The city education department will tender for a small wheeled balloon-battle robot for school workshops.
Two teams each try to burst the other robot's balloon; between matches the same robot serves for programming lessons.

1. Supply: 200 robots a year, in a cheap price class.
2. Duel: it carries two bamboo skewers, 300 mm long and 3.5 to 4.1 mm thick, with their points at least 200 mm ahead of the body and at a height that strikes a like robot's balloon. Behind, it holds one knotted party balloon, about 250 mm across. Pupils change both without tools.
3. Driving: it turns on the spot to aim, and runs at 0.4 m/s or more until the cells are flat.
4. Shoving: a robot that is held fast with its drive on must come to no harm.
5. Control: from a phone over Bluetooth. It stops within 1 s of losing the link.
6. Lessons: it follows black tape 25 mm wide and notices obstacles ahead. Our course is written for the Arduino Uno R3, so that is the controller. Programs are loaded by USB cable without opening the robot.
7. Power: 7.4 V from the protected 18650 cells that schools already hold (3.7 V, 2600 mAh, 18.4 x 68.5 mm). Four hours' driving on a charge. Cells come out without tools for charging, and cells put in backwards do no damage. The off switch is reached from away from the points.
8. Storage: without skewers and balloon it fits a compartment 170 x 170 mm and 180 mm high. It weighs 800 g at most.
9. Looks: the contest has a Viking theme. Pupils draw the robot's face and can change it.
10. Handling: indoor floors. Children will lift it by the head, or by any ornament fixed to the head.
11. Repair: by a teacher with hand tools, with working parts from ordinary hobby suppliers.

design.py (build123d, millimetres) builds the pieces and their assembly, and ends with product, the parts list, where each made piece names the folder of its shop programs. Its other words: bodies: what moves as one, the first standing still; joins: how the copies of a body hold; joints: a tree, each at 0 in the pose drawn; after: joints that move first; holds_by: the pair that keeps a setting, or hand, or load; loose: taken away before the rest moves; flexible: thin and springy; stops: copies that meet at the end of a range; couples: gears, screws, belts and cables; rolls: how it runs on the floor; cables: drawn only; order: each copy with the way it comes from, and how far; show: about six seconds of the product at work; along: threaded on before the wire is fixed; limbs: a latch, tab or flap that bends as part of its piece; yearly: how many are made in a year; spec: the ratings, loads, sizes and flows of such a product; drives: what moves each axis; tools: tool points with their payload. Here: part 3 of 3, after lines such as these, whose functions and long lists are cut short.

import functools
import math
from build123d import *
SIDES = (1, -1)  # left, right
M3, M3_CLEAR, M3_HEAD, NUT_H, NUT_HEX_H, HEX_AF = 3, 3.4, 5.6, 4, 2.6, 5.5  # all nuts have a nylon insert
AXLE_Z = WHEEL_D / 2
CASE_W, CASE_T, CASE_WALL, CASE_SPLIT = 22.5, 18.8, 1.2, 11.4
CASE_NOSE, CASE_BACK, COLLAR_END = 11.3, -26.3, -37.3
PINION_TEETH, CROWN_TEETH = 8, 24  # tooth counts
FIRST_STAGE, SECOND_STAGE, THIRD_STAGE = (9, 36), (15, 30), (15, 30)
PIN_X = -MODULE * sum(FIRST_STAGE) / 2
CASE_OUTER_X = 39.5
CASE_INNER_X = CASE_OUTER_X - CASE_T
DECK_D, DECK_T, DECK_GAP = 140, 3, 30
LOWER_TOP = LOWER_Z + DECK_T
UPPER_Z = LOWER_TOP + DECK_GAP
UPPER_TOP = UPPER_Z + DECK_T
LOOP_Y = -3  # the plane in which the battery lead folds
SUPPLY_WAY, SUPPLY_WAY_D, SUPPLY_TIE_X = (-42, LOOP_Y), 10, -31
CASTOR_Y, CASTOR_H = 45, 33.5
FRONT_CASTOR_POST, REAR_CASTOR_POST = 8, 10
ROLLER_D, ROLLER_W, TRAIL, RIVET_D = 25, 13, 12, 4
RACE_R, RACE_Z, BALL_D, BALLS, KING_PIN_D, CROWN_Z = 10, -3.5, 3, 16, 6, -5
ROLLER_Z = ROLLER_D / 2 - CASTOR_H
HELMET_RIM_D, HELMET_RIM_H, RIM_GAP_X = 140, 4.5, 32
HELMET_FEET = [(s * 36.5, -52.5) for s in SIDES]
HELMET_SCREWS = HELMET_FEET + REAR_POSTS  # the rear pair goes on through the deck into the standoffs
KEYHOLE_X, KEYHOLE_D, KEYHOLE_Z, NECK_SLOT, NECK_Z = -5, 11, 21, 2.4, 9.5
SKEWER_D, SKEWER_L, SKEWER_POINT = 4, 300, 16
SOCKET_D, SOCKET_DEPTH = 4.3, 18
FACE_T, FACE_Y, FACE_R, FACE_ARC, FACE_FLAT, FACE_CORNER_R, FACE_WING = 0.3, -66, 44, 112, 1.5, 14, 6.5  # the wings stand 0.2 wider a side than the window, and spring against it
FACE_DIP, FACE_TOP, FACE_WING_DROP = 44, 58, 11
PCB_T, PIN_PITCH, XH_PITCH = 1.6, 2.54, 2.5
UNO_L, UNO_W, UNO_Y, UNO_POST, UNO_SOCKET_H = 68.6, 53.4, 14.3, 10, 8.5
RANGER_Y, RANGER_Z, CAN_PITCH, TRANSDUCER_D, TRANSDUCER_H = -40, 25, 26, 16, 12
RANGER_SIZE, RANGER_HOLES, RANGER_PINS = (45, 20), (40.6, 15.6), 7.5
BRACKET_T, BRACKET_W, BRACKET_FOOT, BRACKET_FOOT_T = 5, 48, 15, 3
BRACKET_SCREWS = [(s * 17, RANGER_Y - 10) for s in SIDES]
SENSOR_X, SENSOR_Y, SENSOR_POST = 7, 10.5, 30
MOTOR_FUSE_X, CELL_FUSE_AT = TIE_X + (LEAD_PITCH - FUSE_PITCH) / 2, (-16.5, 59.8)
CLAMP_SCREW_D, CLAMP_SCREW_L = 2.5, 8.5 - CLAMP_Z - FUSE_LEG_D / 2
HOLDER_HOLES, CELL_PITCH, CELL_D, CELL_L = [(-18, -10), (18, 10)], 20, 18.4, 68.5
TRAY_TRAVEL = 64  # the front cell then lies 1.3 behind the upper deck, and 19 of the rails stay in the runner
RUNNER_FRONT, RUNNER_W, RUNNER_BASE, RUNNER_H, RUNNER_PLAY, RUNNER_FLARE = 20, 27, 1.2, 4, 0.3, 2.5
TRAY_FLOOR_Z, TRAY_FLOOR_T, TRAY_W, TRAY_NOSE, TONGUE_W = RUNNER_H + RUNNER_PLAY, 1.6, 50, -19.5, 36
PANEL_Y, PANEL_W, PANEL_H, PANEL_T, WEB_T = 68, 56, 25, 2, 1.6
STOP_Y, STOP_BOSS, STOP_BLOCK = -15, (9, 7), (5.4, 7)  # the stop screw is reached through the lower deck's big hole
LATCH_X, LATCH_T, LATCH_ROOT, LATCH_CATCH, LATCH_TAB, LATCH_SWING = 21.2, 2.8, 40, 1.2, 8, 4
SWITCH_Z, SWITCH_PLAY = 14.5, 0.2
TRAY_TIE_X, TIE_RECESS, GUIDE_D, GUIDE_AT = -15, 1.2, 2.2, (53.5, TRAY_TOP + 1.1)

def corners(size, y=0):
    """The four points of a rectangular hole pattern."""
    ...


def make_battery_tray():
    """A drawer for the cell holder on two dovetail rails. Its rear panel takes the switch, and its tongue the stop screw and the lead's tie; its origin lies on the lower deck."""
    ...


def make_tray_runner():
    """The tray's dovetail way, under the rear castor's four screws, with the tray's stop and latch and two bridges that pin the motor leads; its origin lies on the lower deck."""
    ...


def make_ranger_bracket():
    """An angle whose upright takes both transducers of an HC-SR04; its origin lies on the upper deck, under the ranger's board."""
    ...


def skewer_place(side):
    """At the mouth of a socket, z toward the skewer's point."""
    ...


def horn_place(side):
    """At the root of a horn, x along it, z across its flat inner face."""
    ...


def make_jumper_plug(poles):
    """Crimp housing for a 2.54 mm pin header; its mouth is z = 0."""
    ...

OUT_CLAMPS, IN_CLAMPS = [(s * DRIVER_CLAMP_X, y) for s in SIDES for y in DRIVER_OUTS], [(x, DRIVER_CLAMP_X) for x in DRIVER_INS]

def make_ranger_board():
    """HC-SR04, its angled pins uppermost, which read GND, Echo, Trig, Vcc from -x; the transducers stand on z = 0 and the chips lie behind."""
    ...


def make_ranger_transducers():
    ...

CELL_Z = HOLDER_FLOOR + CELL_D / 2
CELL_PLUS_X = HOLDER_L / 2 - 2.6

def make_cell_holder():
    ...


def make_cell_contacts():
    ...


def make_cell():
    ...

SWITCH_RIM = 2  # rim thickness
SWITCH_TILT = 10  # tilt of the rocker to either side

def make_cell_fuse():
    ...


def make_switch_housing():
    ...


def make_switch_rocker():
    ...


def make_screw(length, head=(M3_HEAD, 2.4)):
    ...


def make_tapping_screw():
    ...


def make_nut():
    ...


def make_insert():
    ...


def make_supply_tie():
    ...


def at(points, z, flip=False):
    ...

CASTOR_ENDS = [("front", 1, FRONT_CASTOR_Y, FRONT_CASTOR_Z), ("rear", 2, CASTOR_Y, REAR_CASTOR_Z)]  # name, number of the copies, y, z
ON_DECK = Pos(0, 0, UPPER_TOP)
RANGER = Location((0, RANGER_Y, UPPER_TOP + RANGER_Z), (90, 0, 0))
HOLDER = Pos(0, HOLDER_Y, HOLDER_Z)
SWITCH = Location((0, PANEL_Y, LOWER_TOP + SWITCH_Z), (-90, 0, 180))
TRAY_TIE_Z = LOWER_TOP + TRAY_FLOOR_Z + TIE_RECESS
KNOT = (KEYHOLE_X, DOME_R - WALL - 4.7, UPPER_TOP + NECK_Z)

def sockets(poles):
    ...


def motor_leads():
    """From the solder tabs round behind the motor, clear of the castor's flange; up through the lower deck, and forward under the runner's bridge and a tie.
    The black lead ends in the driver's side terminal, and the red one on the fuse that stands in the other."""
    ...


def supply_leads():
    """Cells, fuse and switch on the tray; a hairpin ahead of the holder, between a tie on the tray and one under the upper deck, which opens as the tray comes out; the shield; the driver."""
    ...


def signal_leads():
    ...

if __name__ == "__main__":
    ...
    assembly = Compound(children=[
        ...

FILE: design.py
        Pos(0, RANGER_Y, UPPER_TOP) * make_ranger_bracket(),  # Ranger bracket-1
        *[place * make_screw(12) for place in at(BRACKET_SCREWS, UPPER_TOP + BRACKET_FOOT_T)],  # Bracket screw
        *[place * make_nut() for place in at(BRACKET_SCREWS, UPPER_Z, True)],  # Bracket nut
        RANGER * make_ranger_board(),  # Ranger board-1
        RANGER * make_ranger_transducers(),  # Ranger transducers-1
        *[RANGER * place * make_tapping_screw() for place in at(corners(RANGER_HOLES)[:2], -PCB_T, True)],  # Ranger screw
        RANGER * Location((0, RANGER_SIZE[1] / 2, -PCB_T - PIN_PITCH / 2), (-90, 0, 0)) * make_jumper_plug(4),  # Ranger plug-1
        Pos(0, 0, LOWER_TOP) * make_battery_tray(),  # Battery tray-1
        Pos(0, 0, LOWER_TOP) * make_tray_runner(),  # Tray runner-1
        Location((0, STOP_Y, LOWER_TOP + TRAY_FLOOR_Z), (180, 0, 0)) * make_insert(),  # Tray insert-1
        Location((0, STOP_Y, LOWER_TOP + TRAY_FLOOR_Z), (180, 0, 0)) * make_screw(5),  # Tray screw-1
        Location((TRAY_TIE_X, LOOP_Y, TRAY_TIE_Z), (0, 0, 90)) * make_supply_tie(),  # Supply tie-1
        Location((SUPPLY_TIE_X, LOOP_Y, UPPER_TOP), (180, 0, 90)) * make_supply_tie(),  # Supply tie-2
        Plane((*CELL_FUSE_AT, LOWER_TOP + SWITCH_Z), (-1, 0, 0), (0, 1, 0)).location * make_cell_fuse(),  # Cell fuse-1
        HOLDER * make_cell_holder(),  # Cell holder-1
        HOLDER * make_cell_contacts(),  # Cell contacts-1
        *[HOLDER * Location((s * (CELL_PLUS_X - CELL_L), -s * CELL_PITCH / 2, CELL_Z), (0, s * 90, 0)) * make_cell() for s in SIDES],  # Cell
        SWITCH * make_switch_housing(),  # Switch housing-1
        SWITCH * make_switch_rocker(),  # Switch rocker-1
        *[place * make_screw(12) for place in at(HELMET_SCREWS, UPPER_TOP + HELMET_RIM_H)],  # Helmet screw
        *[place * make_nut() for place in at(HELMET_FEET, UPPER_Z, True)],  # Helmet nut
    ])


# ---------------------------------------------------------------- product

ORANGE, TAN = "#f24a2e plastic", "#ab8654 plastic"
GEAR_MOTOR = "TT gear motor with 1:48 gearbox, 3-6 V, 200 rpm, 1 A stalled, shaft on both sides"
WHEEL = "TT wheel 65 x 26, five spokes, rubber tyre"
CASTOR = "mini swivel castor, flange 38 x 32, 25 x 13 nylon roller, 10 kg"
DRIVER_MODULE = "L298N dual H-bridge motor driver module, 5-35 V, 2 A a channel"
CONTROLLER = "Arduino Uno R3 controller board, 7-12 V"
HEADERS = "pin header set 1x10, 1x8, 1x8, 1x6, 2.54 mm pitch, straight"
RANGER_MODULE = "HC-SR04 ultrasonic sensor module, 5 V, 15 mA"
CELL_HOLDER = "battery holder 2 x 18650, 77 x 41 x 20, solder lugs, 7.4 V"
ROCKER = "rectangular rocker switch 21 x 15, cut-out 19.2 x 13, 1-pole, 10 A"  # a third of its rating bears the stalled motors
WAYS = {2: "Two", 3: "Three", 4: "Four", 6: "Six"}


def bought(name, material, finish, grams, **more):
    return {"bought": name, "material": material, "finish": finish, "grams": grams, **more}


def thread(male, start, end):
    return {"male": male, "d": M3, "pitch": 0.5, "from": [0, 0, start], "to": [0, 0, end]}


def clamp_threads(male):
    return [{"male": male, "d": CLAMP_SCREW_D, "pitch": 0.45, "from": [x, y, PCB_T + 8.5], "to": [x, y, PCB_T + 8.5 - CLAMP_SCREW_L]} for x, y in OUT_CLAMPS + IN_CLAMPS]


def standoff(length, grams, material="brass", finish="brass"):
    depth = min(8, length / 2)
    return bought(f"hexagon standoff M3 x {length}, female-female, 5.5 across flats, {material}", material, finish, grams, threads=[thread(False, 0, depth), thread(False, length, length - depth)])


def copies(name, *numbers):
    return [f"{name}-{k}" for k in numbers]


def first(name, count):
    return copies(name, *range(1, count + 1))


def put(names, way, travel):
    return {"put": names, "from": list(way), "travel": travel}


def hinge(name, on, at, axis, **more):
    return {"name": name, "type": "hinge", "on": on, "moves": name, "at": list(at), "axis": list(axis), **more}


def gear_motor(k):
    gearbox = ("Gear case", "Gear cover", "Case screws", "Gear pin", "Crown gear", "Second gear", "Third gear", "Output shaft")
    motor = ("Motor strap", "Motor can", "Motor magnets", "Motor cap", "Motor brush", "Second motor brush", "Motor rotor")
    return [f"{name}-{k}" for name in gearbox + motor]


DRIVE_SIDES = [("left", 1, 1), ("right", 2, -1)]  # name, number of the copies, side
ABOVE, BELOW, BEHIND, AHEAD, AXLE = (0, 0, 1), (0, 0, -1), (0, 1, 0), (0, -1, 0), (1, 0, 0)
SOCKET_COPIES = [f"{WAYS[poles]}-way socket-{k + 1}" for poles in WAYS for k in range(len(sockets(poles)))]
PLUG_COPIES = [name.replace("socket", "plug") for name in SOCKET_COPIES]
SOLDERED = [*SOCKET_COPIES, "Radio socket-1", "Shunt-1"]


def pointing(place, direction):
    return [round(v, 4) for v in (place * Pos(*direction)).position - place.position]


product = {
    "name": "Balloon-duel robot",
    "yearly": 200,
    "pieces": {
        "Lower deck": {"folder": "lower_deck", "material": "acrylic", "finish": TAN},  # the masking paper stays on
        "Upper deck": {"folder": "upper_deck", "material": "acrylic", "finish": TAN},
        "Motor tab": {"folder": "motor_tab", "material": "acrylic", "finish": TAN},
        "Helmet": {"folder": "helmet", "material": "PLA", "finish": ORANGE},
        "Left horn": {"folder": "left_horn", "material": "PLA", "finish": ORANGE},
        "Right horn": {"folder": "right_horn", "material": "PLA", "finish": ORANGE},
        "Face sheet": {"folder": "face_sheet", "material": "card", "finish": "#d8d0d6 card", "flexible": True},
        "Ranger bracket": {"folder": "ranger_bracket", "material": "PLA", "finish": "black plastic"},
        "Battery tray": {"folder": "battery_tray", "material": "PETG", "finish": "black plastic"},
        "Tray runner": {"folder": "tray_runner", "material": "PETG", "finish": "black plastic"},
        "Sensor keeper": {"folder": "sensor_keeper", "material": "PETG", "finish": "black plastic"},
        "Shield": {"folder": "shield", "material": "FR4", "finish": "green FR4"},
        "Skewer": bought("bamboo skewer 4 x 300", "bamboo", "#ecd6ae bamboo", 2.5),
        "Skewer grip": {"bought": "ORING 3x1.5"},
        "Balloon": bought("latex balloon, 10 inch, blown up and knotted", "rubber", "#a4dc3c plastic", 2.5),
        "Hub": bought(WHEEL, "abs", "#e8c81e plastic", 13),
        "Tyre": bought(WHEEL, "rubber", "black rubber", 17),
        "Slotted disc": bought("slotted disc, 25 mm, 20 slots, double-D bore 5.4", "abs", "black plastic", 1),
        "Gear case": bought(GEAR_MOTOR, "abs", "yellow plastic", 3.9),
        "Gear cover": bought(GEAR_MOTOR, "abs", "yellow plastic", 2.8),
        "Case screws": bought(GEAR_MOTOR, "steel", "zinc steel", 0.8),
        "Gear pin": bought(GEAR_MOTOR, "steel", "steel", 0.4),
        "Crown gear": bought(GEAR_MOTOR, "acetal", "white plastic", 0.5),
        "Second gear": bought(GEAR_MOTOR, "acetal", "white plastic", 0.7),
        "Third gear": bought(GEAR_MOTOR, "acetal", "white plastic", 0.6),
        "Output shaft": bought(GEAR_MOTOR, "acetal", "white plastic", 1.5),
        "Motor strap": bought(GEAR_MOTOR, "pc", "clear", 0.4, flexible=True),
        "Motor can": bought(GEAR_MOTOR, "steel", "zinc steel", 6),
        "Motor magnets": bought(GEAR_MOTOR, "ferrite", "dark grey", 4.6),
        "Motor cap": bought(GEAR_MOTOR, "nylon", "black plastic", 0.7),
        "Motor brush": bought(GEAR_MOTOR, "phosphor bronze", "copper", 0.05, flexible=True),
        "Second motor brush": bought(GEAR_MOTOR, "phosphor bronze", "copper", 0.05, flexible=True),
        "Motor rotor": bought(GEAR_MOTOR, "steel", "copper", 6),
        "Suppressor": bought("ceramic disc capacitor 100 nF, 50 V", "ceramic", "#c8862c plastic", 0.05),
        "Motor fuse": bought("resettable fuse MF-R040, radial, holds 0.4 A, trips at 0.8 A, 60 V", "epoxy", "#c8a02c plastic", 0.3),
        "Cell fuse": bought("resettable fuse MF-R250, radial, holds 2.5 A, trips at 5 A, 30 V", "epoxy", "#c8a02c plastic", 0.7),
        **{f"{name} tie": bought("cable tie 2.5 x 100, nylon, 80 N", "pa66", "natural white nylon", 0.1, flexible=True) for name in ("Cable", "Supply")},
        "Castor flange": bought(CASTOR, "steel", "zinc steel", 13),
        "Castor balls": bought(CASTOR, "steel", "steel", 1.8),
        "Castor fork": bought(CASTOR, "steel", "zinc steel", 12),
        "Castor roller": bought(CASTOR, "nylon", "light grey plastic", 5.5),
        "Front castor standoff": standoff(FRONT_CASTOR_POST, 1.41),
        "Rear castor standoff": standoff(REAR_CASTOR_POST, 1.76),
        "Controller standoff": standoff(UNO_POST, 0.26, "nylon", "natural white nylon"),
        "Deck standoff": standoff(DECK_GAP, 5.93),
        "Sensor standoff": standoff(SENSOR_POST, 0.77, "nylon", "black plastic"),
        "Driver spacer": bought("round spacer M3 x 3, bore 3.2, outside 6, nylon", "pa6", "natural white nylon", 0.07),
        # Screws that go into standoffs and inserts are ordered with a nylon locking patch, as threadlocker crazes acrylic; they are named as plain ones
        **{f"{name} screw": {"bought": f"ISO7045 M3x{length}"} for name, length in (
            ("Motor", 30), ("Flange", 5), ("Deck", 8), ("Sensor", 10), ("Driver", 12), ("Controller", 6), ("Bracket", 12), ("Tray", 5), ("Helmet", 12))},
        **{f"{name} nut": {"bought": "ISO10511 M3"} for name in ("Motor", "Driver", "Bracket", "Helmet")},
        # Low heads clear the driver's solder joints and the tray's rails
        **{f"{name} screw": bought("extra-low head screw M3 x 8, head 6 x 0.8, cross recess", "steel", "zinc steel", 0.5, threads=[thread(True, 0, -8)]) for name in ("Castor", "Hanger")},
        "Front castor screw": bought("extra-low head screw M3 x 6, head 6 x 0.8, cross recess", "steel", "zinc steel", 0.4, threads=[thread(True, 0, -6)]),
        "Ranger screw": {"bought": "TAPPING 1.7x6"},
        "Tray insert": {"bought": "INSERT M3x4"},
        "Driver board": bought(DRIVER_MODULE, "FR4", "#7a1a1a paint", 6),
        "Driver heat sink": bought(DRIVER_MODULE, "aluminium", "black paint", 10),
        "Driver chips": bought(DRIVER_MODULE, "epoxy", "black plastic", 2.4),
        "Driver terminals": bought(DRIVER_MODULE, "pa66", "#1c3f8c plastic", 2.9, threads=clamp_threads(False)),
        "Driver metalwork": bought(DRIVER_MODULE, "steel", "nickel", 3.2, threads=clamp_threads(True)),
        "Driver capacitors": bought(DRIVER_MODULE, "aluminium", "aluminium", 1.5),
        "Controller board": bought(CONTROLLER, "FR4", "#14607e paint", 12),
        "Controller sockets": bought(CONTROLLER, "pa66", "black plastic", 8),
        "Controller metalwork": bought(CONTROLLER, "steel", "nickel", 5),
        "Header bars": bought(HEADERS, "pa66", "black plastic", 0.63),
        "Header pins": bought(HEADERS, "brass, gold flash", "gold", 1.28),
        **{f"{word}-way socket": bought(f"JST XH socket B{poles}B-XH-A, 3 A", "pa66", "white plastic", round(0.12 * poles, 2)) for poles, word in WAYS.items()},
        **{f"{word}-way plug": bought(f"JST XH plug XHP-{poles} with crimp contacts, 3 A", "pa66", "white plastic", round(0.1 * poles, 2)) for poles, word in WAYS.items()},
        **{f"{name} plug": bought(f"jumper plug, {poles}-way, 2.54 mm pitch", "pa66", "black plastic", round(0.15 * poles, 2)) for name, poles in (("Sensor", 3), ("Ranger", 4), ("Driver", 6))},
        "Lamp": bought("red lamp, 5 mm light-emitting diode, 2 V, 10 mA", "epoxy", "red plastic", 0.3),
        "Shunt": bought("wirewound resistor 0.1 ohm, 1 W, axial, body 10 x 4", "ceramic", "#4f8f6a plastic", 0.5),  # 0.4 W with both motors stalled
        "Radio socket": bought("pin socket 1x6, 2.54 mm pitch, angled", "pa66", "black plastic", 0.6),
        "Radio": bought("HC-05 Bluetooth module, 5 V, 40 mA", "FR4", "#1c3f8c paint", 3.5),
        "Ranger board": bought(RANGER_MODULE, "FR4", "#1c3f8c paint", 4),
        "Ranger transducers": bought(RANGER_MODULE, "aluminium", "aluminium", 4.5),
        "Line sensor": bought("TCRT5000 infrared line sensor module, 35 x 10, three upright pins, 5 V, 20 mA", "FR4", "#16294f paint", 3),
        "Cell holder": bought(CELL_HOLDER, "abs", "black plastic", 13.2),
        "Cell contacts": bought(CELL_HOLDER, "spring steel, nickel plated", "nickel", 1.3, flexible=True),
        "Cell": bought("protected lithium-ion cell 18650, 3.7 V, 2600 mAh, with protection circuit and thermal cut-out", "steel", "#3060a0 plastic", 46),
        "Switch housing": bought(ROCKER, "pa66", "black plastic", 3),
        "Switch rocker": bought(ROCKER, "pa66", "black plastic", 1),
    },
    "bodies": {
        "frame": ["Lower deck-1"],
        **{f"{side} {body}": [f"{name}-{k}" for name in names] for side, k, _ in DRIVE_SIDES for body, names in (
            ("wheel", ("Hub", "Tyre", "Output shaft", "Slotted disc")), ("third gear", ("Third gear",)), ("second gear", ("Second gear",)), ("crown gear", ("Crown gear",)), ("rotor", ("Motor rotor",)))},
        **{f"{end} {body}": [f"Castor {name}-{k}"] for end, k, _, _ in CASTOR_ENDS for body, name in (("swivel", "fork"), ("roller", "roller"))},
        "tray": ["Battery tray-1", "Tray insert-1", "Tray screw-1", "Supply tie-1", "Cell holder-1", "Cell contacts-1", *first("Cell", 2), "Cell fuse-1", "Switch housing-1"],
        "switch": ["Switch rocker-1"],
        "mask": ["Face sheet-1"],
    },
    "joins": [
        *[[f"{name}-{k}", f"Output shaft-{k}", "press"] for name in ("Hub", "Slotted disc") for k in (1, 2)],  # pushed onto the shaft's flats, as sold
        ["Left horn-1", "Helmet-1", "glue"], ["Right horn-1", "Helmet-1", "glue"],  # epoxy
        ["Cell holder-1", "Battery tray-1", "glue"],  # stuck with thin double-sided tape
        *[join for k in (1, 2) for join in ([f"Skewer grip-{k}", "Helmet-1", "glue"], [f"Skewer-{k}", f"Skewer grip-{k}", "press"])],  # cyanoacrylate keeps the ring in its seat
        ["Balloon-1", "Helmet-1", "snap"],
        ["Tray insert-1", "Battery tray-1", "press"],  # knurled, and melted in with an iron
        *[[f"Suppressor-{k}", f"{brush}-{k}", "solder"] for k in (1, 2) for brush in ("Motor brush", "Second motor brush")],
        *[[name, "Lower deck-1", "tie"] for name in first("Cable tie", 2)],  # threaded through the deck and closed on its ratchet
        ["Supply tie-1", "Battery tray-1", "tie"], ["Supply tie-2", "Upper deck-1", "tie"],
        ["Switch housing-1", "Battery tray-1", "snap"], ["Cell fuse-1", "Switch housing-1", "solder"],
        *[[name, "Cell holder-1", "snap"] for name in first("Cell", 2)],
        *[[name, "Shield-1", "solder"] for name in (*SOLDERED, "Header pins-1", "Lamp-1")],
        *[[plug, socket, "press"] for plug, socket in zip(PLUG_COPIES, SOCKET_COPIES)],
        ["Controller sockets-1", "Controller board-1", "solder"], ["Header pins-1", "Controller sockets-1", "press"], ["Radio-1", "Radio socket-1", "press"],
        ["Driver plug-1", "Driver terminals-1", "press"], ["Ranger plug-1", "Ranger board-1", "press"],
        *[[f"Sensor plug-{k}", f"Line sensor-{k}", "press"] for k in (1, 2)],
    ],

    "joints": [
        *[joint for side, _, s in DRIVE_SIDES for joint in (
            hinge(f"{side} wheel", "frame", (s * CASE_OUTER_X, 0, AXLE_Z), AXLE),
            hinge(f"{side} third gear", "frame", (s * (CASE_INNER_X + 14), -PIN_X, AXLE_Z), AXLE),
            hinge(f"{side} second gear", "frame", (s * (CASE_INNER_X + 10), 0, AXLE_Z), AXLE),
            hinge(f"{side} crown gear", "frame", (s * (CASE_INNER_X + 7), -PIN_X, AXLE_Z), AXLE),
            hinge(f"{side} rotor", "frame", (s * (CASE_INNER_X + CASE_T / 2), -CASE_BACK, AXLE_Z), BEHIND))],
        *[joint for end, _, y, z in CASTOR_ENDS for joint in (
            hinge(f"{end} swivel", "frame", (0, y, z + RACE_Z), ABOVE),
            hinge(f"{end} roller", f"{end} swivel", (0, y + TRAIL, z + ROLLER_Z), AXLE))],
        {"name": "tray", "type": "slide", "on": "frame", "moves": "tray", "at": [0, CASTOR_Y, LOWER_TOP + RUNNER_BASE], "axis": list(BEHIND), "range": [0, TRAY_TRAVEL],
         "after": {"tray latch": LATCH_SWING}, "holds_by": ["Tray runner-1", "Battery tray-1"]},
        hinge("switch", "tray", (0, PANEL_Y + SWITCH_RIM / 2, LOWER_TOP + SWITCH_Z), ABOVE, range=[0, 2 * SWITCH_TILT], holds_by=["Switch rocker-1", "Switch housing-1"]),
        {"name": "mask", "type": "slide", "on": "frame", "moves": "mask", "at": [0, FACE_Y, UPPER_TOP], "axis": list(ABOVE), "range": [0, FACE_TOP], "loose": True},
    ],
    "stops": [{"joint": "tray", "at": 0, "between": ["Battery tray-1", "Tray runner-1"]}, {"joint": "tray", "at": TRAY_TRAVEL, "between": ["Tray screw-1", "Tray runner-1"]}],
    "limbs": [{"name": "tray latch", "of": "Tray runner-1", "box": [[LATCH_X - 1, LATCH_ROOT, -1], [PANEL_W / 2, PANEL_Y + LATCH_TAB + 1, RUNNER_H + 1]],
               "at": [LATCH_X + LATCH_T / 2, LATCH_ROOT, LOWER_TOP + RUNNER_H / 2], "axis": list(ABOVE), "range": [0, LATCH_SWING]}],
    "couples": [couple for side, k, s in DRIVE_SIDES for couple in (
        {"follows": f"{side} third gear", "drive": f"{side} wheel", "ratio": -THIRD_STAGE[1] / THIRD_STAGE[0], "between": [f"Third gear-{k}", f"Output shaft-{k}"]},
        {"follows": f"{side} second gear", "drive": f"{side} third gear", "ratio": -SECOND_STAGE[1] / SECOND_STAGE[0], "between": [f"Second gear-{k}", f"Third gear-{k}"]},
        {"follows": f"{side} crown gear", "drive": f"{side} second gear", "ratio": -FIRST_STAGE[1] / FIRST_STAGE[0], "between": [f"Crown gear-{k}", f"Second gear-{k}"]},
        {"follows": f"{side} rotor", "drive": f"{side} crown gear", "ratio": s * CROWN_TEETH / PINION_TEETH, "between": [f"Motor rotor-{k}", f"Crown gear-{k}"]})],
    # Each gear motor stalls at 0.078 N m on 6 V and bears a quarter of that, 0.4 A, for good; unloaded it runs at 200 rpm.
    "drives": [{"joint": f"{side} wheel", "by": [f"Motor can-{k}", f"Motor rotor-{k}"], "rated": 0.02, "peak": 0.078, "speed": 1200, "brake": False} for side, k, _ in DRIVE_SIDES],
    "rolls": {"along": list(AHEAD), "wheels": [["left wheel", "Tyre-1"], ["right wheel", "Tyre-2"], ["front roller", "Castor roller-1"], ["rear roller", "Castor roller-2"]]},
    # Rails:  VIN 7.4 V (8.4 full), 2.2 A at most: two protected 18650 cells > 2.5 A resettable fuse on the tray > rocker switch, which is the stop > shield J1,
    #         where a diode, still to be chosen, is to trip the fuse on reversed cells > J2 > driver (2 A with both motors stalled), and > the controller's VIN pin.
    #         5 V, 0.15 A: the controller's regulator > ranger, line sensors and radio.
    # Loads:  left motor 1 A: driver OUT1, OUT2; right motor 1 A: driver OUT3, OUT4. The driver drops about 1.8 V, which leaves them 5.6 V, or 6.6 V on full cells.
    #         Each motor's red lead has a resettable fuse of 0.6 ohm that holds 0.4 A and cuts a stall of 1 A in about 10 s, in which the rotor warms by 25 K.
    #         driver ENB, IN4, IN3, IN2, IN1, ENA: J3, from D6, D9, D8, D7, D4, D5.
    #         ranger GND, Echo, Trig, 5 V, from -x as on the module: J4, with Trig on D12 and Echo on D11.
    #         Left line sensor: J5, A0. Right line sensor: J6, A1. Cell voltage: A2. Driver's current: A3, from the shunt between the minus poles of J2 and J1. Lamp: D13. Radio: J7, D2 and D3, link state on D10.
    # The controller's program is no part of this design. It has to cap the motors' mean at 6 V, and stop them within 0.6 s of losing the link, at 3 V a cell, and for 8 s once a stall has lasted 1 s.
    "cables": [*motor_leads(), *supply_leads(), *signal_leads()],
    "order": [
        {"put": ["Lower deck-1"]},
        put(first("Motor tab", 4), ABOVE, 35),
        *[step for side, k, s in DRIVE_SIDES for step in (
            {"group": f"{side} drive", "steps": [{"put": gear_motor(k)}, put([f"Suppressor-{k}"], BEHIND, 10), put([f"Slotted disc-{k}"], (-s, 0, 0), 10)]},
            put([f"@{side} drive"], BELOW, 35),
            put(copies("Motor screw", 2 * k - 1, 2 * k), (s, 0, 0), 35),
            put(copies("Motor nut", 2 * k - 1, 2 * k), (-s, 0, 0), 5.6))],
        put(["Tray runner-1"], ABOVE, 15),
        put(first("Front castor screw", 4) + first("Castor screw", 4), ABOVE, 15),
        put(first("Front castor standoff", 4) + first("Rear castor standoff", 4), BELOW, 15),
        put(first("Driver spacer", 4), ABOVE, 10),
        put(["Driver board-1", "Driver heat sink-1", "Driver chips-1", "Driver terminals-1", "Driver metalwork-1", "Driver capacitors-1"], ABOVE, 20),
        put(first("Driver screw", 4), ABOVE, 30),
        put(first("Driver nut", 4), BELOW, 15),
        put(["Driver plug-1"], ABOVE, 15),
        *[put([f"Motor fuse-{k}"], (s, 0, 0), 8) for _, k, s in DRIVE_SIDES],
        put(first("Cable tie", 2), BELOW, 15),
        *[put([f"Castor {name}-{k}" for name in ("flange", "balls", "fork", "roller")], BELOW, 20) for k in (1, 2)],
        put(first("Flange screw", 8), BELOW, 35),
        put(first("Hanger screw", 2), ABOVE, 15),
        put(first("Sensor standoff", 2), BELOW, 15),
        put(first("Deck screw", 4), BELOW, 30),
        put(first("Deck standoff", 4), ABOVE, 15),
        {"group": "battery", "steps": [
            {"put": ["Battery tray-1"]},
            put(["Tray insert-1"], BELOW, 10),
            put(["Switch housing-1", "Switch rocker-1"], BEHIND, 25),
            put(["Cell fuse-1"], ABOVE, 15),
            put(["Cell holder-1", "Cell contacts-1"], ABOVE, 25),
            put(["Supply tie-1"], ABOVE, 15),
            put(first("Cell", 2), ABOVE, 25)]},
        put(["@battery"], BEHIND, 100),
        put(["Tray screw-1"], BELOW, 45),
        *[step for side, k, _ in DRIVE_SIDES for step in (
            {"group": f"{side} line sensor", "steps": [{"put": [f"Line sensor-{k}"]}, put([f"Sensor plug-{k}"], ABOVE, 10)]},
            put([f"@{side} line sensor"], BELOW, 20))],
        put(["Sensor keeper-1"], BELOW, 10),
        put(first("Sensor screw", 2), BELOW, 15),
        *[put([f"Hub-{k}", f"Tyre-{k}"], (s, 0, 0), 30) for _, k, s in DRIVE_SIDES],
        {"group": "shield", "steps": [{"put": ["Shield-1"]}, put(["Header bars-1", "Header pins-1"], BELOW, 10), put(["Lamp-1"], BELOW, 10), put(SOLDERED, ABOVE, 10), put(["Radio-1"], BEHIND, 10)]},
        {"group": "top", "steps": [
            {"put": ["Upper deck-1"]},
            put(["Ranger bracket-1"], ABOVE, 20),
            put(first("Bracket screw", 2), ABOVE, 20),
            put(first("Bracket nut", 2), BELOW, 10),
            put(["Ranger board-1", "Ranger transducers-1"], BEHIND, 20),
            put(first("Ranger screw", 2), BEHIND, 15),
            put(first("Controller screw", 3), BELOW, 10),
            put(first("Controller standoff", 3), ABOVE, 10),
            put(["Controller board-1", "Controller sockets-1", "Controller metalwork-1"], ABOVE, 15),
            put(copies("Controller screw", 4, 5, 6), ABOVE, 20),
            put(["@shield"], ABOVE, 15),
            put(["Ranger plug-1"], ABOVE, 7)]},
        put(["@top"], ABOVE, 20),
        put(copies("Deck screw", 5, 6), ABOVE, 40),
        put(["Supply tie-2"], BELOW, 10),
        put(PLUG_COPIES, ABOVE, 10),
        {"group": "helmet", "steps": [{"put": ["Helmet-1"]}, *[put([f"{side.title()} horn-1"], pointing(horn_place(s), (1, 0, 0)), 25) for side, _, s in DRIVE_SIDES],
                                      *[put([f"Skewer grip-{k}"], pointing(skewer_place(s), (0, 0, 1)), 15) for _, k, s in DRIVE_SIDES]]},
        put(["@helmet"], ABOVE, 50),
        put(first("Helmet screw", 4), ABOVE, 40),
        put(first("Helmet nut", 2), BELOW, 6),
        put(["Face sheet-1"], ABOVE, 65),
        {"put": ["Balloon-1"], "path": [[0, 0, KEYHOLE_Z - NECK_Z], [0, 40, 0]]},
        *[put([f"Skewer-{k}"], pointing(skewer_place(s), (0, 0, 1)), 30) for _, k, s in DRIVE_SIDES],
    ],
    "show": [
        {"move": {"switch": 2 * SWITCH_TILT}, "light": True, "seconds": 0.4},
        {"move": {"roll": 120}, "seconds": 1.2},
        {"move": {"front swivel": 180, "rear swivel": -180, "roll": 60}, "seconds": 1},
        {"move": {"roll": -80}, "seconds": 1},
        {"move": {"front swivel": 0, "rear swivel": 0, "roll": -20}, "seconds": 0.8},
        {"move": {"roll": 350}, "seconds": 1.4},
    ],
    # The points do the work and carry nothing; the only load is the balloon on the helmet.
    "tools": [*[{"on": f"Skewer-{k}", "at": [round(v, 1) for v in (ON_DECK * skewer_place(s) * Pos(0, 0, SKEWER_L - SOCKET_DEPTH)).position], "payload_kg": 0} for _, k, s in DRIVE_SIDES],
              {"on": "Helmet-1", "at": list(KNOT), "payload_kg": 0.01}],
    "spec": {"grams": 600, "volts": 7.4, "run_hours": 4},
}
